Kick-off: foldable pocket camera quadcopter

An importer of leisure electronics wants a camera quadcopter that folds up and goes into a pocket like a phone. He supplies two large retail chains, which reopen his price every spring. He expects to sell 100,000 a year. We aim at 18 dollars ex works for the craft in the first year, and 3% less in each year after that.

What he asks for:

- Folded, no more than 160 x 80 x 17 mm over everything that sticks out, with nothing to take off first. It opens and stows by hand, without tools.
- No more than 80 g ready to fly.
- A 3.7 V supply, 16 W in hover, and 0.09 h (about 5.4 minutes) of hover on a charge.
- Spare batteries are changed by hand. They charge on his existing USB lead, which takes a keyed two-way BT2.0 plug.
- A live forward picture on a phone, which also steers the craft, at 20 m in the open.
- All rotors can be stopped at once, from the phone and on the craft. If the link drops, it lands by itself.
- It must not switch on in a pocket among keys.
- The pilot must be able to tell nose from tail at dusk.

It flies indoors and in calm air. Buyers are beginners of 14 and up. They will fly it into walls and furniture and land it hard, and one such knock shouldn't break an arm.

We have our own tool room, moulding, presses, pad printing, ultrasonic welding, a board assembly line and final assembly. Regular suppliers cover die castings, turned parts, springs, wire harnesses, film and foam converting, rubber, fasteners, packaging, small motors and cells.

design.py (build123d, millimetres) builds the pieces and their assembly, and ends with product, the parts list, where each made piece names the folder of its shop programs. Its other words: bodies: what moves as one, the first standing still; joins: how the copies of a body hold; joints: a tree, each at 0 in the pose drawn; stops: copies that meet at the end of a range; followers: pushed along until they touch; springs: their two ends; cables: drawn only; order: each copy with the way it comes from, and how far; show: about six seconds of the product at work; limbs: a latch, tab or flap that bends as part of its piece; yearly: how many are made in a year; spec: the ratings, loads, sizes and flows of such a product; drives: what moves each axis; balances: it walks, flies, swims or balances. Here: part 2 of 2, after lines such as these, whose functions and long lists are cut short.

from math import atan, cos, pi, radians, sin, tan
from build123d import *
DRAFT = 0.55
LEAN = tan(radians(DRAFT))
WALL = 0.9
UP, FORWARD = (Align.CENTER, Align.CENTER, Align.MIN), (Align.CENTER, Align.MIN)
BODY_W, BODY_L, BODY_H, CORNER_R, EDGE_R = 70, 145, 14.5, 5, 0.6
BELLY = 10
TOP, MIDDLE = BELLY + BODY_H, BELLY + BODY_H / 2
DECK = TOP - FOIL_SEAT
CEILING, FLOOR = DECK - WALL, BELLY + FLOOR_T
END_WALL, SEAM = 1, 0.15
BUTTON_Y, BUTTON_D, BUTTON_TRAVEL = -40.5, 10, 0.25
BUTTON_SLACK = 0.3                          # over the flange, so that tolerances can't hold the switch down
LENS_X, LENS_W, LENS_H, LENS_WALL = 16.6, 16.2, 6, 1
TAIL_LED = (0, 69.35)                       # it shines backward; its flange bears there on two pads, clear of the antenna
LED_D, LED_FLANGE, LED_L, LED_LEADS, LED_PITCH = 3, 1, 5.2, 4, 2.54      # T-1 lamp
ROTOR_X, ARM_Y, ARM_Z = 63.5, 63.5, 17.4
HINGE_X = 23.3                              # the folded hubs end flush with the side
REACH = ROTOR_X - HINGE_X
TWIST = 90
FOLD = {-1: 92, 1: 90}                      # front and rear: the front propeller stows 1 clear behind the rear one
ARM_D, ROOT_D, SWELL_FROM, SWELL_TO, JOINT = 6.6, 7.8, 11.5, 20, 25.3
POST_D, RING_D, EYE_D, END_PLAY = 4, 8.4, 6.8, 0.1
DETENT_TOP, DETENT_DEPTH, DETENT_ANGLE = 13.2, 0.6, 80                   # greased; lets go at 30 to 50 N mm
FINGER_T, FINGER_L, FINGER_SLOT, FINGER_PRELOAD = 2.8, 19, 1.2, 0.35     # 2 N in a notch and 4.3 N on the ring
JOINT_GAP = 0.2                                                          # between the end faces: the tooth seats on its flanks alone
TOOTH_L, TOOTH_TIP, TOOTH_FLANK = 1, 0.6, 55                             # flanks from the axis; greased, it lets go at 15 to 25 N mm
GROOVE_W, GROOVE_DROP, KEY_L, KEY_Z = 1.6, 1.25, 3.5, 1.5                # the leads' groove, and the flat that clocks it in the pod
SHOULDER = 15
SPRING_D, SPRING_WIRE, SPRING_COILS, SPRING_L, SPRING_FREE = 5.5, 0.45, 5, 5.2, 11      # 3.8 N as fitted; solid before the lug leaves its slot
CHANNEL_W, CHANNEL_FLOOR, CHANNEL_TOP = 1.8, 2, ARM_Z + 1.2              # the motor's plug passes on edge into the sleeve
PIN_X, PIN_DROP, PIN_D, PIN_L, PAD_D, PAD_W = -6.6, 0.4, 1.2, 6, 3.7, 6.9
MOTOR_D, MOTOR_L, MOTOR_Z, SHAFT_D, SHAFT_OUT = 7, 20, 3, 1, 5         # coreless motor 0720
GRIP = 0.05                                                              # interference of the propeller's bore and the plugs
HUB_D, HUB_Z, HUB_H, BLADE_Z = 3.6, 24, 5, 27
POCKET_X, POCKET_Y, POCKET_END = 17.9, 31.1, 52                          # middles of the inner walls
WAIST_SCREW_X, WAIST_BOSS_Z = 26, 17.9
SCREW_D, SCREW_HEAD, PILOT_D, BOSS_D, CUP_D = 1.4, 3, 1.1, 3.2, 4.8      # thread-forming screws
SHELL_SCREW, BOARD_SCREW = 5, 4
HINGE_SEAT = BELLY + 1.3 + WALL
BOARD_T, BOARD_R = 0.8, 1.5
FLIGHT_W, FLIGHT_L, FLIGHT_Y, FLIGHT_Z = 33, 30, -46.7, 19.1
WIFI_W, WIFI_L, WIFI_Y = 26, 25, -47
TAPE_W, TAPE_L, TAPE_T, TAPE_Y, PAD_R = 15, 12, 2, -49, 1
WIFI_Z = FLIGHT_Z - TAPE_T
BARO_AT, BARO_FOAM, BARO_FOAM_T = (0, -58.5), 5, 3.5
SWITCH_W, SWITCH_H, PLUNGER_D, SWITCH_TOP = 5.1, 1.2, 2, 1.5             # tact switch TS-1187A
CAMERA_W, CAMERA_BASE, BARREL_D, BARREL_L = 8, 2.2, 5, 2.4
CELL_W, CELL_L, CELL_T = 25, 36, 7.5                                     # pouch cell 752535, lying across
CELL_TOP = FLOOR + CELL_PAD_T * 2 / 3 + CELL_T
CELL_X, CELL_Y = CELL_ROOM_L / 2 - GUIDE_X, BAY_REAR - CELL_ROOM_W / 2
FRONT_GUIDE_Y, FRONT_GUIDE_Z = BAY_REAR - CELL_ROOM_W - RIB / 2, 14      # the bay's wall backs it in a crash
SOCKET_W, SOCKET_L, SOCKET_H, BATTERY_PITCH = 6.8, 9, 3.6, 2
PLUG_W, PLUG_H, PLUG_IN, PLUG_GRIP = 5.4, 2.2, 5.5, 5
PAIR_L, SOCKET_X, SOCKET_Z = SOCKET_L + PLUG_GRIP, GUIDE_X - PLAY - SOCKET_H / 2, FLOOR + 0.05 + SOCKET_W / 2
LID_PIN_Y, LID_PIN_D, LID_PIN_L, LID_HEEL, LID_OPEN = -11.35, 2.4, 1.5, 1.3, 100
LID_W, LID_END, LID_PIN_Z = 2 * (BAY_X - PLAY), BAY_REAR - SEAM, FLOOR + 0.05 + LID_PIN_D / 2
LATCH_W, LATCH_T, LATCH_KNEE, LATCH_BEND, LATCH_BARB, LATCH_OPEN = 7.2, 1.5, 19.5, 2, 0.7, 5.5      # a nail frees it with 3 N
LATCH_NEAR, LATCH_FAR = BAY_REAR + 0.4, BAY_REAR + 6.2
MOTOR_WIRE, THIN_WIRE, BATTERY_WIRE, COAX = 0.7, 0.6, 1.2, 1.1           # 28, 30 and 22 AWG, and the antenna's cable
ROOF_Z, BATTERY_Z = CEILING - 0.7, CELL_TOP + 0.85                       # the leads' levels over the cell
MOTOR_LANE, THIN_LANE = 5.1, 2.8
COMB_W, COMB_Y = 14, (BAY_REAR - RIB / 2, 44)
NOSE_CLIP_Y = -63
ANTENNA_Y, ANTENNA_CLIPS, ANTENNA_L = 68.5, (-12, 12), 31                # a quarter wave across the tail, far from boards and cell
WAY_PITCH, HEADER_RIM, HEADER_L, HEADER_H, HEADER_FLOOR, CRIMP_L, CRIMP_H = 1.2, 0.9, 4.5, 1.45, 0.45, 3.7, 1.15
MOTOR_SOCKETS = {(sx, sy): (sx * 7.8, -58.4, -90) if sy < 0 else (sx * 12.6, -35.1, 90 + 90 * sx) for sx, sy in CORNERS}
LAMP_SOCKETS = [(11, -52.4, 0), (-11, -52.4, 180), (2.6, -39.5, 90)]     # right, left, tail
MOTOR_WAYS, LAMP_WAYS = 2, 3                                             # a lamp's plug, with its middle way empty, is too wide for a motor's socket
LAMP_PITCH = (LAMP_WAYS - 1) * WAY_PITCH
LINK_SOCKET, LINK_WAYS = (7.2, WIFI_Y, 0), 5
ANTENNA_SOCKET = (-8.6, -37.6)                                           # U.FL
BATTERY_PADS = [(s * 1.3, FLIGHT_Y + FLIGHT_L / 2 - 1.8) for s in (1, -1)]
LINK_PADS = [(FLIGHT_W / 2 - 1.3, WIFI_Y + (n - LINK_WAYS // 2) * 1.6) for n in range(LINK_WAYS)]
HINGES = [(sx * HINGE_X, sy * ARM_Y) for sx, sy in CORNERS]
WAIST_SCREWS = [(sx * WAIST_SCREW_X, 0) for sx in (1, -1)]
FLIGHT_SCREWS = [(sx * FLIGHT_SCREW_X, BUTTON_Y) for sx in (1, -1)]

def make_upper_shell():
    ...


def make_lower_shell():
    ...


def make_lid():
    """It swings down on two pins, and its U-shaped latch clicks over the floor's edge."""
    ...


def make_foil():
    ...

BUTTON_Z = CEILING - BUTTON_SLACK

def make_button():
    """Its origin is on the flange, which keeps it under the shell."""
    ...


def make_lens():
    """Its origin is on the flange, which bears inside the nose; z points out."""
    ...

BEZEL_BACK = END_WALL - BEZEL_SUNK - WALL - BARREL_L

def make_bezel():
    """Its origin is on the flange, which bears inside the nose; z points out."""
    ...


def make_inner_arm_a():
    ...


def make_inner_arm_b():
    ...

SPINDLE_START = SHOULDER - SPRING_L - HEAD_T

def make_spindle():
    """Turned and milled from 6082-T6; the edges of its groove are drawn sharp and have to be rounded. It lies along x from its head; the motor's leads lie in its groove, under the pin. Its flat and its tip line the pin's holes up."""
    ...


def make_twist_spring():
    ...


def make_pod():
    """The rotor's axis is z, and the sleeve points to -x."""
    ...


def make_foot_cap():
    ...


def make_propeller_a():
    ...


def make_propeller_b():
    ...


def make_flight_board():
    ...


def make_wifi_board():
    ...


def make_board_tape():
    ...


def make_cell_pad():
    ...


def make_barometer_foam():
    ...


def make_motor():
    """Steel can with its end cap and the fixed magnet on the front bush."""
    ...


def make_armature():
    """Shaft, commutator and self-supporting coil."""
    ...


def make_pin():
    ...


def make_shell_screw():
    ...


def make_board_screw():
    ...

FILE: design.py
def make_led():
    with BuildPart() as led:
        Cylinder(LED_D / 2, LED_L - 0.04, align=UP)
        fillet(led.faces().sort_by(Axis.Z)[-1].edges(), LED_D / 2 - 0.1)
        Cylinder(LED_D / 2 + 0.4, LED_FLANGE, align=UP)
        with Locations(*[(s * LED_PITCH / 2, 0, -LED_LEADS) for s in (1, -1)]):
            Box(0.5, 0.5, LED_LEADS, align=UP)
    return led.part


def make_switch():
    with BuildPart() as switch:
        Box(SWITCH_W, SWITCH_W, SWITCH_H, align=UP)
        with Locations((0, 0, SWITCH_H)):
            Hole(PLUNGER_D / 2 + 0.03, 0.6 + BUTTON_TRAVEL)
    return switch.part


def make_plunger():
    with BuildPart() as plunger:
        with Locations((0, 0, SWITCH_H - 0.6)):
            Cylinder(PLUNGER_D / 2, SWITCH_TOP - SWITCH_H + 0.6, align=UP)
    return plunger.part


def make_camera():
    with BuildPart() as camera:
        with Locations((0, 0, -CAMERA_BASE)):
            Box(CAMERA_W, CAMERA_W, CAMERA_BASE, align=UP)
        Cylinder(BARREL_D / 2, BARREL_L, align=UP)
        with Locations((0, 0, BARREL_L)):
            Cone(0.4, 0.8, 0.3, align=(Align.CENTER, Align.CENTER, Align.MAX), mode=Mode.SUBTRACT)
    return camera.part


def make_cell():
    with BuildPart() as cell:
        Box(CELL_L, CELL_W, CELL_T, align=UP)
        fillet(cell.edges().filter_by(Axis.X), 1)
    return cell.part


def make_socket():
    """Its mouth is at y = 0 and looks to +y; the groove takes the plug's key."""
    with BuildPart() as socket:
        Box(SOCKET_W, SOCKET_L, SOCKET_H, align=(Align.CENTER, Align.MAX, Align.CENTER))
        Box(PLUG_W, PLUG_IN, PLUG_H, align=(Align.CENTER, Align.MAX, Align.CENTER), mode=Mode.SUBTRACT)
        with Locations((0, 0, -PLUG_H / 2)):
            Box(1.2, PLUG_IN, 0.5, align=(Align.CENTER, Align.MAX, Align.CENTER), mode=Mode.SUBTRACT)
    return socket.part


def make_plug():
    """Its grip stays outside the socket."""
    with BuildPart() as plug:
        Box(SOCKET_W, PLUG_GRIP, SOCKET_H, align=(Align.CENTER, Align.MIN, Align.CENTER))
        Box(PLUG_W + GRIP, PLUG_IN, PLUG_H, align=(Align.CENTER, Align.MAX, Align.CENTER))
        with Locations((0, 0, -PLUG_H / 2)):
            Box(1.1, PLUG_IN, 0.4, align=(Align.CENTER, Align.MAX, Align.CENTER))
    return plug.part


def header(ways):
    """Pico-EZmate socket on z = 0: the plug is pressed in from +z, and its leads leave through the slot toward +x, the only way it fits."""
    with BuildPart() as socket:
        Box(HEADER_L, ways * WAY_PITCH + 2 * HEADER_RIM, HEADER_H, align=UP)
        with Locations((0, 0, HEADER_FLOOR)):
            Box(CRIMP_L, ways * WAY_PITCH + 0.5, HEADER_H, align=UP, mode=Mode.SUBTRACT)
        with Locations((HEADER_L / 2, 0, HEADER_FLOOR + 0.2)):
            Box(HEADER_L, ways * WAY_PITCH - 0.4, HEADER_H, align=UP, mode=Mode.SUBTRACT)
    return socket.part


def crimp_housing(ways):
    with BuildPart() as plug:
        with Locations((0, 0, HEADER_FLOOR)):
            Box(CRIMP_L + GRIP, ways * WAY_PITCH + 0.5 + GRIP, CRIMP_H, align=UP)
    return plug.part


def make_lead_socket():
    return header(MOTOR_WAYS)


def make_lead_plug():
    return crimp_housing(MOTOR_WAYS)


def make_lamp_socket():
    return header(LAMP_WAYS)


def make_lamp_plug():
    return crimp_housing(LAMP_WAYS)


def make_link_socket():
    return header(LINK_WAYS)


def make_link_plug():
    return crimp_housing(LINK_WAYS)


# Places. Each arm: name, side, end, hand, and the angle of its propeller from the arm
ARMS = [("front right", 1, -1, 1, -55), ("rear left", -1, 1, 1, -35), ("front left", -1, -1, -1, 30), ("rear right", 1, 1, -1, -55)]
ARM_AT = [Pos(sx * HINGE_X, sy * ARM_Y, 0) * Rot(0, 0, 90 - 90 * sx) for _, sx, sy, _, _ in ARMS]
POD_AT = [place * Pos(REACH, 0, 0) for place in ARM_AT]
PROP_AT = [place * Pos(0, 0, HUB_Z) * Rot(0, 0, arm[4]) for place, arm in zip(POD_AT, ARMS)]
NOSE = Pos(0, END_WALL - BODY_L / 2 + (MIDDLE - BELLY) * LEAN, MIDDLE) * Rot(90 - DRAFT, 0, 0)
HEADLIGHT_AT = [NOSE * Pos(s * LENS_X, 0, -LED_L) for s in (1, -1)]
TAIL_LED_AT = Pos(TAIL_LED[0], TAIL_LED[1] - LED_FLANGE + (CEILING - MIDDLE - LED_D / 2) * LEAN, MIDDLE) * Rot(-90, 0, 0)     # the pads lean
SWITCH_AT = Pos(0, BUTTON_Y, FLIGHT_Z + BOARD_T)
SOCKET_AT = Pos(SOCKET_X, SOCKET_L - PAIR_L / 2, SOCKET_Z) * Rot(0, 90, 0)
WIFI_AT = Pos(0, WIFI_Y, WIFI_Z) * Rot(0, 180, 0)
FROM_BELOW = Rot(180, 0, 0)
UNDER_WIFI = WIFI_Z - BOARD_T
LEAD_SOCKETS = [MOTOR_SOCKETS[arm[1:3]] for arm in ARMS]
HEADER_AT, LAMP_AT = ([Pos(x, y, FLIGHT_Z) * Rot(0, 0, way) * FROM_BELOW for x, y, way in sockets] for sockets in (LEAD_SOCKETS, LAMP_SOCKETS))
LINK_AT = Pos(*LINK_SOCKET[:2], UNDER_WIFI) * Rot(0, 0, LINK_SOCKET[2]) * FROM_BELOW

if __name__ == "__main__":
    arm_a, arm_b, pod, cap, spindle, spring, pin = make_inner_arm_a(), make_inner_arm_b(), make_pod(), make_foot_cap(), make_spindle(), make_twist_spring(), make_pin()
    motor, armature, prop_a, prop_b = make_motor(), make_armature(), make_propeller_a(), make_propeller_b()
    lens, led, shell_screw, board_screw = make_lens(), make_led(), make_shell_screw(), make_board_screw()
    lead_socket, lead_plug, lamp_socket, lamp_plug = make_lead_socket(), make_lead_plug(), make_lamp_socket(), make_lamp_plug()
    assembly = Compound(children=[
        Location() * make_upper_shell(),  # Upper shell-1
        Location() * make_lower_shell(),  # Lower shell-1
        Location() * make_lid(),  # Battery lid-1
        Pos(0, 0, DECK) * make_foil(),  # Top foil-1
        Pos(0, BUTTON_Y, BUTTON_Z) * make_button(),  # Button-1
        *[NOSE * Pos(s * LENS_X, 0, 0) * lens for s in (1, -1)],  # Headlight lens
        NOSE * make_bezel(),  # Camera bezel-1
        NOSE * Pos(0, 0, BEZEL_BACK) * make_camera(),  # Camera-1
        *[place * led for place in HEADLIGHT_AT],  # Headlight LED
        TAIL_LED_AT * led,  # Tail LED-1
        *[place * arm_a for place in ARM_AT[:2]],  # Inner arm A
        *[place * arm_b for place in ARM_AT[2:]],  # Inner arm B
        *[place * Pos(SPINDLE_START, 0, ARM_Z) * spindle for place in ARM_AT],  # Spindle
        *[place * Pos(SHOULDER - SPRING_L, 0, ARM_Z) * Rot(0, 90, 0) * spring for place in ARM_AT],  # Twist spring
        *[place * pod for place in POD_AT],  # Pod
        *[place * cap for place in POD_AT],  # Foot cap
        *[place * Pos(PIN_X, PIN_L / 2, ARM_Z - PIN_DROP) * Rot(90, 0, 0) * pin for place in POD_AT],  # Pin
        *[place * Pos(0, 0, MOTOR_Z) * motor for place in POD_AT],  # Motor
        *[place * Pos(0, 0, MOTOR_Z) * armature for place in POD_AT],  # Motor armature
        *[place * prop_a for place in PROP_AT[:2]],  # Propeller A
        *[place * prop_b for place in PROP_AT[2:]],  # Propeller B
        Pos(0, FLIGHT_Y, FLIGHT_Z) * make_flight_board(),  # Flight board-1
        SWITCH_AT * make_switch(),  # Switch-1
        SWITCH_AT * make_plunger(),  # Switch plunger-1
        Pos(*BARO_AT, CEILING - BARO_FOAM_T) * make_barometer_foam(),  # Barometer foam-1
        Pos(0, TAPE_Y, WIFI_Z) * make_board_tape(),  # Board tape-1
        WIFI_AT * make_wifi_board(),  # Wi-Fi board-1
        Pos(CELL_X, CELL_Y, CELL_TOP - CELL_T) * make_cell(),  # Cell-1
        Pos(CELL_X, CELL_Y, FLOOR) * make_cell_pad(),  # Cell pad-1
        SOCKET_AT * make_socket(),  # Battery socket-1
        SOCKET_AT * make_plug(),  # Battery plug-1
        *[place * lead_socket for place in HEADER_AT],  # Lead socket
        *[place * lead_plug for place in HEADER_AT],  # Lead plug
        *[place * lamp_socket for place in LAMP_AT],  # Lamp socket
        *[place * lamp_plug for place in LAMP_AT],  # Lamp plug
        LINK_AT * make_link_socket(),  # Link socket-1
        LINK_AT * make_link_plug(),  # Link plug-1
        *[Pos(x, y, FLIGHT_Z) * FROM_BELOW * board_screw for x, y in FLIGHT_SCREWS],  # Board screw
        *[Pos(x, y, HINGE_SEAT - WALL) * FROM_BELOW * shell_screw for x, y in HINGES],  # Shell screw
        *[Pos(x, y, WAIST_BOSS_Z - WALL) * FROM_BELOW * shell_screw for x, y in WAIST_SCREWS],  # Shell screw
    ])

BLACK = "#242224 plastic"
MOTOR = "coreless brushed DC motor 0720, 7 x 20, 3.7 V 2.5 A, 59000 rpm unloaded, shaft 1.0, with 28 AWG leads"
SWITCH = "tact switch TS-1187A 5.1 x 5.1 x 1.5, 12 V 50 mA"
PIECES = {
    "Upper shell": {"folder": "upper_shell", "material": "ABS", "finish": BLACK},
    "Lower shell": {"folder": "lower_shell", "material": "ABS", "finish": BLACK},
    "Battery lid": {"folder": "battery_lid", "material": "ABS", "finish": BLACK},
    "Top foil": {"folder": "top_foil", "material": "PET", "finish": "#8c8994 plastic"},
    "Button": {"folder": "button", "material": "PC", "finish": "#d01018 plastic"},
    "Headlight lens": {"folder": "headlight_lens", "material": "PC", "finish": "clear"},
    "Camera bezel": {"folder": "camera_bezel", "material": "ABS", "finish": BLACK},
    "Inner arm A": {"folder": "inner_arm_a", "material": "PA6-GF30", "finish": BLACK},
    "Inner arm B": {"folder": "inner_arm_b", "material": "PA6-GF30", "finish": BLACK},
    "Spindle": {"folder": "spindle", "material": "aluminium", "finish": "aluminium"},
    "Twist spring": {"folder": "twist_spring", "material": "spring steel", "finish": "steel"},
    "Pod": {"folder": "pod", "material": "PC-ABS", "finish": BLACK},
    "Foot cap": {"folder": "foot_cap", "material": "PC-ABS", "finish": BLACK},
    "Propeller A": {"folder": "propeller_a", "material": "PP", "finish": "white plastic"},
    "Propeller B": {"folder": "propeller_b", "material": "PP", "finish": "white plastic"},
    "Flight board": {"folder": "flight_board", "material": "FR4", "finish": "green"},
    "Wi-Fi board": {"folder": "wifi_board", "material": "FR4", "finish": "green"},
    "Barometer foam": {"folder": "barometer_foam", "material": "foam", "finish": "black foam"},
    "Cell pad": {"folder": "cell_pad", "material": "foam", "finish": "black foam"},
    "Board tape": {"folder": "board_tape", "material": "foam", "finish": "grey foam"},
    "Motor": {"bought": MOTOR, "material": "steel", "finish": "nickel", "grams": 3},
    "Motor armature": {"bought": MOTOR, "material": "copper", "finish": "copper", "grams": 0.5},
    "Switch": {"bought": SWITCH, "material": "PA6", "finish": "steel", "grams": 0.07},
    "Switch plunger": {"bought": SWITCH, "material": "brass", "finish": "brass", "grams": 0.01},
    "Camera": {"bought": "CMOS camera module OV2640 8 x 8, 2.8 V 0.13 W, on a 24-way flex", "material": "PC", "finish": "black plastic", "grams": 0.5},
    "Cell": {"bought": "lithium-polymer battery 752535, 3.7 V 500 mAh 20C, with a protection circuit that reads its own thermistor, on a two-wire lead", "material": "aluminium", "finish": "aluminium", "grams": 13.5},
    "Battery socket": {"bought": "battery socket BT2.0, 2 keyed ways, 9 A lasting, 15 A peak", "material": "PA6", "finish": "white plastic", "grams": 0.25},
    "Battery plug": {"bought": "battery plug BT2.0, 2 keyed ways, 9 A lasting, 15 A peak", "material": "PA6", "finish": "white plastic", "grams": 0.2},
    "Headlight LED": {"bought": "LED 3", "finish": "#cfe2ff plastic"},
    "Tail LED": {"bought": "LED 3", "finish": "#d01018 plastic"},
    "Lead socket": {"bought": "board socket Molex Pico-EZmate 78171-0002, 2 keyed ways, 3 A", "material": "PA6", "finish": "black plastic", "grams": 0.03},
    "Lead plug": {"bought": "crimp plug Molex Pico-EZmate 78172-0002, 2 keyed ways, 3 A", "material": "PA6", "finish": "black plastic", "grams": 0.02},
    "Lamp socket": {"bought": "board socket Molex Pico-EZmate 78171-0003, 3 keyed ways, 2 A", "material": "PA6", "finish": "black plastic", "grams": 0.04},
    "Lamp plug": {"bought": "crimp plug Molex Pico-EZmate 78172-0003, 3 keyed ways, 2 A", "material": "PA6", "finish": "black plastic", "grams": 0.03},
    "Link socket": {"bought": "board socket Molex Pico-EZmate 78171-0005, 5 keyed ways, 2 A", "material": "PA6", "finish": "black plastic", "grams": 0.06},
    "Link plug": {"bought": "crimp plug Molex Pico-EZmate 78172-0005, 5 keyed ways, 2 A", "material": "PA6", "finish": "black plastic", "grams": 0.05},
    "Pin": {"bought": f"coiled spring pin ISO 8750 {PIN_D} x {PIN_L}", "material": "spring steel", "grams": 0.03, "finish": "blackened steel"},
    "Shell screw": {"bought": f"TAPPING {SCREW_D}x{SHELL_SCREW}"},
    "Board screw": {"bought": f"TAPPING {SCREW_D}x{BOARD_SCREW}"},
}


def of_arm(k):
    """The copies of arm k."""
    hand = f"{'AB'[k // 2]}-{k % 2 + 1}"
    names = {piece: f"{piece}-{k + 1}" for piece in ("Spindle", "Twist spring", "Pod", "Foot cap", "Pin", "Motor", "Motor armature")}
    return {**names, "Inner arm": f"Inner arm {hand}", "Propeller": f"Propeller {hand}"}


def point(place, *local):
    return [round(v, 3) for v in (place * Pos(*local)).position]


LIFT = TOOTH_L - JOINT_GAP + 0.05           # the pod rises over its tooth; a pull takes it 1.2 further, until the spring is solid
# Motors of 0.6 N mm/A and 0.44 ohm, behind 0.08 ohm of cell and plug, 0.04 of MOSFET and shunt, and 0.05 (front) or 0.1 (rear) of leads. Full throttle gives
# 0.28 N a rotor on a full cell (1.5 times the weight; 2.3 A each, held to 10 A in all) and 0.25 N at half charge (1.4 times; 2.1 A, 9 A). Hover: 24,800 rpm, 4.9 A in all
ROTOR_RPM, THRUST = 31000, 0.31             # the thrust is that of one rotor alone at full throttle
bodies, joins, joints, stops, limbs, followers, springs, drives, arm_groups = {"body": []}, [], [], [], [], [], [], [], []
for k, (name, sx, sy, hand, blade) in enumerate(ARMS):
    c, out = of_arm(k), [sx, 0, 0]
    fold, twist, rotor, finger = f"fold {name}", f"twist {name}", f"rotor {name}", f"finger {name}"
    bodies[f"arm {name}"] = [c["Inner arm"], c["Twist spring"]]
    bodies[f"pod {name}"] = [c["Pod"], c["Foot cap"], c["Pin"], c["Spindle"], c["Motor"]]
    bodies[f"propeller {name}"] = [c["Motor armature"], c["Propeller"]]
    joins += [[c["Pin"], c["Pod"], "press"], [c["Motor"], c["Pod"], "press"], [c["Foot cap"], c["Motor"], "press"],
              [c["Foot cap"], c["Pod"], "snap"], [c["Propeller"], c["Motor armature"], "press"]]
    joints += [
        {"name": fold, "type": "hinge", "on": "body", "moves": f"arm {name}", "at": point(ARM_AT[k], 0, 0, ARM_Z), "axis": [0, 0, hand], "range": [0, FOLD[sy]],
         "after": {f"{twist}.turn": hand * TWIST, rotor: -hand * blade}, "holds_by": ["Lower shell-1", c["Inner arm"]], "lifted": True},
        {"name": twist, "type": "turn-slide", "on": f"arm {name}", "moves": f"pod {name}", "at": point(ARM_AT[k], JOINT, 0, ARM_Z), "axis": out,
         "range": {"slide": [0, LIFT], "turn": sorted([0, hand * TWIST])}, "holds_by": [c["Pod"], c["Inner arm"]], "lifted": True},
        {"name": rotor, "type": "hinge", "on": f"pod {name}", "moves": f"propeller {name}", "at": point(POD_AT[k], 0, 0, BLADE_Z), "axis": [0, 0, hand]}]
    stops += [{"joint": fold, "at": 0, "between": [c["Inner arm"], "Upper shell-1"]}, {"joint": fold, "at": FOLD[sy], "between": [c["Inner arm"], "Lower shell-1"]},
              *[{"joint": f"{twist}.turn", "at": at, "between": [c["Pod"], c["Inner arm"]]} for at in (0, hand * TWIST)]]
    face = HINGE_X + RING_D / 2
    corners = [[sx * (face - 1), sy * (ARM_Y - FINGER_L + 0.1), BELLY - 0.1], [sx * (face + FINGER_T + 0.6), sy * (ARM_Y + 1.7), DETENT_TOP + 0.1]]
    limbs.append({"name": finger, "of": "Lower shell-1", "box": [list(map(min, *corners)), list(map(max, *corners))],
                  "at": [sx * (face + FINGER_T / 2), sy * (ARM_Y - FINGER_L), FLOOR], "axis": [0, 0, hand], "range": [0, 3.2]})
    followers += [{"joint": finger, "between": [finger, c["Inner arm"]], "toward": -1}, {"joint": f"{twist}.slide", "between": [c["Pod"], c["Inner arm"]], "toward": -1}]
    springs.append({"copy": c["Twist spring"], "from": [f"arm {name}", point(ARM_AT[k], SHOULDER, 0, ARM_Z)], "to": [f"pod {name}", point(ARM_AT[k], SHOULDER - SPRING_L, 0, ARM_Z)]})
    # The rating is the lasting torque, and the peak the stall torque
    drives.append({"joint": rotor, "by": [c["Motor"], c["Motor armature"]], "rated": 0.0012, "peak": 0.004, "speed": ROTOR_RPM * 6, "brake": False})
    # The plug goes straight through the empty sleeve, then through the inner arm and the spring; the leads are laid in the spindle's groove as it goes in.
    # The arm then stands on a mandrel that holds the spindle out, the pod is pushed onto the spindle's tip, and a shouldered punch presses the pin to the middle. Spindle and tooth are greased
    arm_groups += [{"group": f"pod {name}", "steps": [
        {"put": [c["Pod"]]},
        {"put": [c["Motor"], c["Motor armature"]], "from": [0, 0, -1], "travel": 25},
        {"put": [c["Foot cap"]], "from": [0, 0, -1], "travel": 18}]}, {"group": f"arm {name}", "steps": [
        {"put": [c["Inner arm"]]},
        {"put": [c["Twist spring"]], "from": [-sx, 0, 0], "travel": 30},
        {"put": [c["Spindle"]], "from": [-sx, 0, 0], "travel": 45},
        {"put": [f"@pod {name}"], "from": out, "travel": 20},
        {"put": [c["Pin"]], "from": [0, sx, 0], "travel": 12}]}]

bodies["lid"] = ["Battery lid-1", "Cell pad-1"]
bodies["cell"] = ["Cell-1"]
bodies["battery plug"] = ["Battery socket-1", "Battery plug-1"]
bodies["button"] = ["Button-1", "Switch plunger-1"]     # the button only rests on the plunger, and rises through its slack alone
joints += [
    {"name": "lid", "type": "hinge", "on": "body", "moves": "lid", "at": [0, LID_PIN_Y, LID_PIN_Z], "axis": [-1, 0, 0], "range": [0, LID_OPEN],
     "after": {"latch": LATCH_OPEN}, "holds_by": ["Battery lid-1", "Lower shell-1"], "lifted": True},
    # Beyond their guides the cell and the mated plug come out in the hand, on their leads
    {"name": "cell", "type": "slide", "on": "body", "moves": "cell", "at": [CELL_X, CELL_Y, CELL_TOP], "axis": [0, 0, -1], "range": [0, CELL_T - 1],
     "after": {"latch": LATCH_OPEN, "lid": LID_OPEN}, "comes_out": True, "holds_by": ["Cell pad-1", "Cell-1"], "lifted": True},
    {"name": "battery plug", "type": "slide", "on": "body", "moves": "battery plug", "at": [SOCKET_X, 0, SOCKET_Z], "axis": [0, 0, -1], "range": [0, SOCKET_W - 3],
     "after": {"latch": LATCH_OPEN, "lid": LID_OPEN}, "comes_out": True, "holds_by": ["Battery lid-1", "Battery socket-1"], "lifted": True},
    {"name": "button", "type": "slide", "on": "body", "moves": "button", "at": [0, BUTTON_Y, CEILING], "axis": [0, 0, -1], "range": [-BUTTON_SLACK, BUTTON_TRAVEL],
     "holds_by": ["Switch plunger-1", "Switch-1"]}]
stops += [{"joint": "lid", "at": 0, "between": ["Battery lid-1", "Upper shell-1"]}, {"joint": "lid", "at": LID_OPEN, "between": ["Battery lid-1", "Lower shell-1"]}]
stops += [{"joint": "button", "at": -BUTTON_SLACK, "between": ["Button-1", "Upper shell-1"]}, {"joint": "button", "at": BUTTON_TRAVEL, "between": ["Switch plunger-1", "Switch-1"]}]
limbs.append({"name": "latch", "of": "Battery lid-1", "box": [[-LATCH_W, (LATCH_NEAR + LATCH_FAR) / 2, BELLY - 0.1], [LATCH_W, LATCH_FAR + LATCH_BARB + 0.5, LATCH_KNEE]],
              "at": [0, (LATCH_NEAR + LATCH_FAR - LATCH_T) / 2 + LATCH_BEND, LATCH_KNEE], "axis": [-1, 0, 0], "range": [0, LATCH_OPEN]})
HEADERS, PLUGS = ([f"{kind} {half}-{n + 1}" for kind, places in (("Lead", HEADER_AT), ("Lamp", LAMP_AT)) for n in range(len(places))] for half in ("socket", "plug"))
joins += [["Top foil-1", "Upper shell-1", "glue"], ["Camera bezel-1", "Upper shell-1", "glue"], ["Camera-1", "Camera bezel-1", "glue"], ["Tail LED-1", "Upper shell-1", "glue"],
          *[[f"Headlight lens-{n}", "Upper shell-1", "glue"] for n in (1, 2)], *[[f"Headlight LED-{n}", f"Headlight lens-{n}", "glue"] for n in (1, 2)],
          ["Switch-1", "Flight board-1", "solder"], ["Barometer foam-1", "Upper shell-1", "glue"], ["Board tape-1", "Flight board-1", "glue"], ["Wi-Fi board-1", "Board tape-1", "glue"],
          ["Cell pad-1", "Battery lid-1", "glue"], *[[name, "Flight board-1", "solder"] for name in HEADERS], ["Link socket-1", "Wi-Fi board-1", "solder"],
          # Sprung contacts and friction locks hold the plugs, which are pulled by hand
          *[[plug, socket, "press"] for plug, socket in zip(PLUGS, HEADERS)], ["Link plug-1", "Link socket-1", "press"], ["Battery plug-1", "Battery socket-1", "press"]]
BELOW, ABOVE = {"from": [0, 0, -1], "travel": 30}, {"from": [0, 0, 1], "travel": 15}


def every(joint, value, arms=ARMS):
    return {joint.format(arm[0]): value(arm) if callable(value) else value for arm in arms}


FRONT, REAR = [arm for arm in ARMS if arm[2] < 0], [arm for arm in ARMS if arm[2] > 0]


def lead(d, colour, *corners):
    """A wire through corners (body, point), bent there at three diameters' radius."""
    owners, points = [c[0] for c in corners], [Vector(*c[1]) for c in corners]
    ways = [(b - a).normalized() for a, b in zip(points, points[1:])]
    through = [(owners[0], points[0], ways[0])]
    for owner, corner, before, after in zip(owners[1:], points[1:], ways, ways[1:]):
        back = max(3.1 * d * tan(radians(before.get_angle(after)) / 2), 0.3)
        through += [(owner, corner - before * back, before), (owner, corner + after * back, after)]
    through.append((owners[-1], points[-1], ways[-1]))
    return {"d": d, "finish": f"{colour} plastic", "through": [[owner, *([round(v, 3) for v in u] for u in (at, way))] for owner, at, way in through]}


def fixed(*points):
    return [("body", p) for p in points]


def pair(d, colours, *corners, forks=(0, 0)):
    """Two wires that lie level, side by side, through the same corners; the first starts on the left. At either end they may fork."""
    points = [Vector(*c[1]) for c in corners]
    ways = [(b - a).normalized() for a, b in zip(points, points[1:])]
    sides = [Vector(0, 0, 1).cross(ways[0]).normalized()]
    for before, after in zip(ways, ways[1:]):
        carried, left = sides[-1] - (before + after) * (sides[-1].dot(after) / (1 + before.dot(after))), Vector(0, 0, 1).cross(after)
        sides.append(carried if left.length < 0.3 else (left * left.dot(carried)).normalized())
    mitres = [(a + b) / (1 + a.dot(b)) for a, b in zip([sides[0], *sides], [*sides, sides[-1]])]
    for end, fork in zip((0, -1), forks):
        mitres[end] *= max(fork / d, 1)
    return [lead(d, colour, *[(c[0], p + m * (s * d / 2)) for c, p, m in zip(corners, points, mitres)]) for s, colour in zip((1, -1), colours)]


def mouth(place, across=0):
    """Where a lead leaves its plug."""
    return point(place, CRIMP_L / 2, across, HEADER_FLOOR + CRIMP_H / 2)


# Rails. VBAT: the cell, 3.7 V, 10 A at most, by plug and socket to J1 of the flight board; it feeds the motors, the lamps and both rails below, and sags to 2.9 V
#   in a climb. The cell is charged outside the craft, on the USB lead that is sold with it. Its protection circuit is the fuse against a short.
#   +3V0: regulator U2 on the flight board, 30 mA, for controller U1, inertial sensor U3 and barometer U4 (both on I2C), which work down to 2.4 V, and amplifiers U6 to U9 (2.7 V).
#   +3V8 (420 mA of 500): step-up converter U5 on the flight board, which holds it down to 2.4 V at the cell, over the serial lead to the Wi-Fi board. There regulator U2
#   gives the radio its +3V3, and from that come +2V8 (40 mA) and +1V2 (30 mA) for the camera.
# Loads. Motors, 2.3 A each at full throttle: low-side MOSFETs Q1 to Q4 (5 A, 20 A pulsed) with Schottky diodes, one pair of leads through each arm to two-way sockets J6 to J9.
#   Each has a shunt, read through an amplifier (U6 to U9, 0.5 V/A) by U1, which ramps the starts, holds the cell's current to 10 A, and cuts a blocked motor (6 A) when it has drawn over 3.5 A for 50 ms.
#   Headlights and tail light, 10 mA each: MOSFET Q5, one pair of leads each to three-way sockets J3 to J5. Camera: flex to J1 of the Wi-Fi board. Antenna: coaxial lead to its J3.
# Inputs. The button (SW1) wakes the controller, which enables the Wi-Fi board only when a short press and then a long one come while U3 finds the craft level. The button, the app's stop (over the serial lead) or a reset of U1 turns Q1 to Q4 off;
#   if the link is lost, the craft lands.
cables = []
DUCT_END, LOOP_Z = 1.5 - POCKET_Y, FLOOR + 1.5
for k, (name, sx, sy, hand, _) in enumerate(ARMS):
    # Between its clip and the hinge each pair hangs in a loop, with 12 or more of slack for the pod's lift and the fold
    x, y, z = mouth(HEADER_AT[k])
    if sy < 0:
        way = fixed((x, y, z), (x, NOSE_CLIP_Y - 4.5, z), (x, NOSE_CLIP_Y - 4.5, LOOP_Z), (x, NOSE_CLIP_Y + 0.4, LOOP_Z), (sx * 13.5, 2.2 - ARM_Y, LOOP_Z), (sx * 17.5, 2.9 - ARM_Y, ARM_Z - 1.5))
    else:
        lane, duct = sx * MOTOR_LANE, sx * 3.4
        way = fixed((x, y, z), (sx * 4.2, y, z), (duct, DUCT_END, z), (duct, -22, ROOF_Z), (duct, -19.5, ROOF_Z), (lane, FRONT_GUIDE_Y - 2.5, ROOF_Z), (lane, COMB_Y[-1] + 3, ROOF_Z),
                    (lane, COMB_Y[-1] + 7, LOOP_Z), (lane, ARM_Y - 2.9, LOOP_Z), (sx * 13.5, ARM_Y - 2.9, LOOP_Z), (sx * 17.5, ARM_Y - 2.9, ARM_Z - 1.5))
    groove, low = ARM_Z - GROOVE_DROP - MOTOR_WIRE / 2 - 0.03, CHANNEL_FLOOR + MOTOR_WIRE / 2
    way += [(f"arm {name}", point(ARM_AT[k], *p)) for p in ((1.2, hand * 2.9, ARM_Z - 0.8), (SPINDLE_START - 2, 0, groove))]
    way += [(f"pod {name}", point(POD_AT[k], *p)) for p in ((SPINDLE_START - REACH + 1, 0, groove), (-3.9, 0, groove), (-4.9, 0, low), (-1.5, 0, low), (0.5, 0, MOTOR_Z))]
    cables += pair(MOTOR_WIRE, ("white", "black") if hand > 0 else ("red", "blue"), *way)

for n, colour in enumerate(("red", "black")):
    for sx, place, socket in zip((1, -1), HEADLIGHT_AT, LAMP_AT):
        start, (x, y, z) = mouth(socket, (n - 0.5) * LAMP_PITCH), point(place, (0.5 - n) * LED_PITCH, 0.5, 1.5 - LED_LEADS)
        bend = sx * 16.2 + (0.5 - n) * WAY_PITCH
        cables.append(lead(THIN_WIRE, colour, *fixed(start, (bend, *start[1:]), (bend, -57.5, start[2] + 0.4), (x, y + 3, z), (x, y, z))))
    # The craft's battery lead is clipped at the bay's front; from there it and the cell's lead lie loose over the cell, and let the plug hang 20 under the belly
    side, pad = (0.5 - n) * BATTERY_WIRE, BATTERY_PADS[n]
    z, dip, end = SOCKET_Z + (n - 0.5) * BATTERY_PITCH, FLIGHT_Z - 3.9, PAIR_L / 2 + 4.35 + side
    cables.append(lead(BATTERY_WIRE, colour, *fixed((*pad, FLIGHT_Z), (*pad, dip), (side, pad[1] + 6, dip), (side, FRONT_GUIDE_Y - 3, BATTERY_Z), (side, -8 - side, BATTERY_Z),
                                                    (7, -8 - side, BATTERY_Z), (12, -end, BATTERY_Z), (SOCKET_X - 2.4, -end, BATTERY_Z)),
                       *[("battery plug", p) for p in ((SOCKET_X, -end, z), (SOCKET_X, -PAIR_L / 2, z))]))
    cables.append(lead(BATTERY_WIRE, colour, *[("battery plug", p) for p in ((SOCKET_X, PAIR_L / 2, z), (SOCKET_X, end, z))],
                       *[("cell", p) for p in ((SOCKET_X - 2.4, end, BATTERY_Z), (12, end, BATTERY_Z), (7, 9 + side, BATTERY_Z), (-10, 9 + side, BATTERY_Z), (-14, 9 + side, CELL_TOP))]))
x, y, z = mouth(LAMP_AT[-1])
cables += pair(THIN_WIRE, ("red", "black"), *fixed((x, y, z), (x, y + 4, z), (2, DUCT_END, z), (2, -22, ROOF_Z), (2, -19.5, ROOF_Z), (THIN_LANE, FRONT_GUIDE_Y - 2.5, ROOF_Z), (THIN_LANE, COMB_Y[-1] + 3, ROOF_Z),
                                                   (TAIL_LED[0], COMB_Y[-1] + 13, MIDDLE - 0.5), (TAIL_LED[0], TAIL_LED[1] - 3.5, MIDDLE - 0.5)), forks=(LAMP_PITCH, LED_PITCH))
for n, (pad, colour) in enumerate(zip(LINK_PADS, ("red", "black", "yellow", "white", "green"))):
    x, y, z = mouth(LINK_AT, (LINK_WAYS // 2 - n) * WAY_PITCH)
    cables.append(lead(THIN_WIRE, colour, *fixed((*pad, FLIGHT_Z), (*pad, z - 1.4), (x + 2.9, y, z - 1.4), (x + 0.8, y, z), (x, y, z))))
x, y, z = point(NOSE, 0, -3, BEZEL_BACK - CAMERA_BASE)
cables.append(lead(0.3, "orange", *fixed((x, y, z), (x, y + 2, z), (x, y + 4, UNDER_WIFI - 1), (x, WIFI_Y - WIFI_L / 2 + 1, UNDER_WIFI - 1))))
# The antenna is the core of its lead, bared from the first clip on
(x, y), z, bare = ANTENNA_SOCKET, UNDER_WIFI - 1.8, ANTENNA_CLIPS[0] + 1
cables.append(lead(COAX, "black", *fixed((x, y, z), (-2, y, z), (-2, DUCT_END, z), (-2, -20, ROOF_Z), (-THIN_LANE, FRONT_GUIDE_Y - 2.5, ROOF_Z), (-THIN_LANE, COMB_Y[-1] + 6, ROOF_Z),
                                         (bare - 6, ANTENNA_Y - 6, ROOF_Z), (bare - 6, ANTENNA_Y, ROOF_Z), (bare + ANTENNA_L, ANTENNA_Y, ROOF_Z))))
product = {
    "name": "Folding pocket camera quadcopter",
    "yearly": 100000,
    "pieces": PIECES,
    "bodies": bodies,
    "joins": joins,
    "joints": joints,
    "stops": stops,
    "limbs": limbs,
    "followers": followers,
    "springs": springs,
    "drives": drives,
    "balances": True,
    "cables": cables,
    "order": [
        *arm_groups,
        {"group": "flight board", "steps": [{"put": ["Flight board-1"]}, {"put": ["Switch-1", "Switch plunger-1"], **ABOVE}, {"put": HEADERS, **BELOW}]},
        {"group": "Wi-Fi board", "steps": [{"put": ["Wi-Fi board-1"]}, {"put": ["Link socket-1"], **BELOW}]},
        {"group": "lid", "steps": [{"put": ["Battery lid-1"]}, {"put": ["Cell pad-1"], **ABOVE}]},
        {"group": "battery plug", "steps": [{"put": ["Battery socket-1"]}, {"put": ["Battery plug-1"], "from": [0, 1, 0], "travel": 10}]},
        # The upper shell lies on its back: everything is laid in and plugged from the open belly
        {"put": ["Upper shell-1"]},
        {"put": ["Headlight lens-1", "Headlight lens-2", "Camera bezel-1"], "path": [[0, 1.5, 0], [0, 0, -25]]},
        {"put": ["Headlight LED-1", "Headlight LED-2"], "path": [[0, 4.4, 0], [0, 0, -25]]},
        {"put": ["Camera-1"], "path": [[0, 3, 0], [0, 0, -25]]},
        {"put": ["Tail LED-1"], "path": [[0, -4.4, 0], [0, 0, -25]]},
        {"put": ["Button-1", "Barometer foam-1"], **BELOW},
        *[{"put": [f"@arm {arm[0]}"], "from": [0, 0, -1], "travel": 20} for arm in ARMS],
        {"put": ["@flight board"], **BELOW},
        {"put": ["Board screw-1", "Board screw-2"], **BELOW},
        {"put": PLUGS, **BELOW},
        {"put": ["Board tape-1"], **BELOW},
        {"put": ["@Wi-Fi board"], **BELOW},
        {"put": ["Link plug-1"], **BELOW},
        {"put": ["@battery plug"], **BELOW},
        {"put": ["Cell-1"], **BELOW},
        {"put": ["@lid"], **BELOW},
        {"put": ["Lower shell-1"], **BELOW},
        {"put": [f"Shell screw-{n}" for n in range(1, 7)], **BELOW},
        {"put": ["Top foil-1"], **ABOVE},
        {"put": [of_arm(k)["Propeller"] for k in range(4)], **ABOVE}],
    "show": [
        {"move": {"button": BUTTON_TRAVEL}, "seconds": 0.2},
        {"move": {"button": 0}, "seconds": 0.2},
        {"move": {"button": BUTTON_TRAVEL}, "seconds": 1},
        {"move": {"button": 0}, "light": True, "seconds": 0.2},
        {"move": every("rotor {}", lambda arm: 1800 - arm[3] * arm[4]), "seconds": 2, "steady": True},
        {"move": every("twist {}.turn", lambda arm: arm[3] * TWIST), "seconds": 0.6},
        {"move": every("fold {}", FOLD[-1], FRONT), "seconds": 0.6},
        {"move": every("fold {}", FOLD[1], REAR), "seconds": 0.6},
        {"move": every("fold {}", 0, REAR), "seconds": 0.6},
        {"move": every("fold {}", 0, FRONT), "seconds": 0.6},
        {"move": every("twist {}.turn", 0), "seconds": 0.6},
        {"move": every("rotor {}", 3600), "seconds": 1.2, "steady": True}],
    "spec": {"grams": 75, "volts": 3.7, "watts": 16, "run_hours": 0.09,
             "loads": [*[{"on": of_arm(k)["Propeller"], "newtons": THRUST, "way": [0, 0, 1], "at": point(POD_AT[k], 0, 0, HUB_Z + HUB_H)} for k in range(4)],
                       # A hand twists and folds by the pod, never by the blades
                       *[{"joint": f"twist {arm[0]}.turn", "newton_metres": 0.03} for arm in ARMS], *[{"joint": f"fold {arm[0]}", "newton_metres": 0.06} for arm in ARMS]]},
}
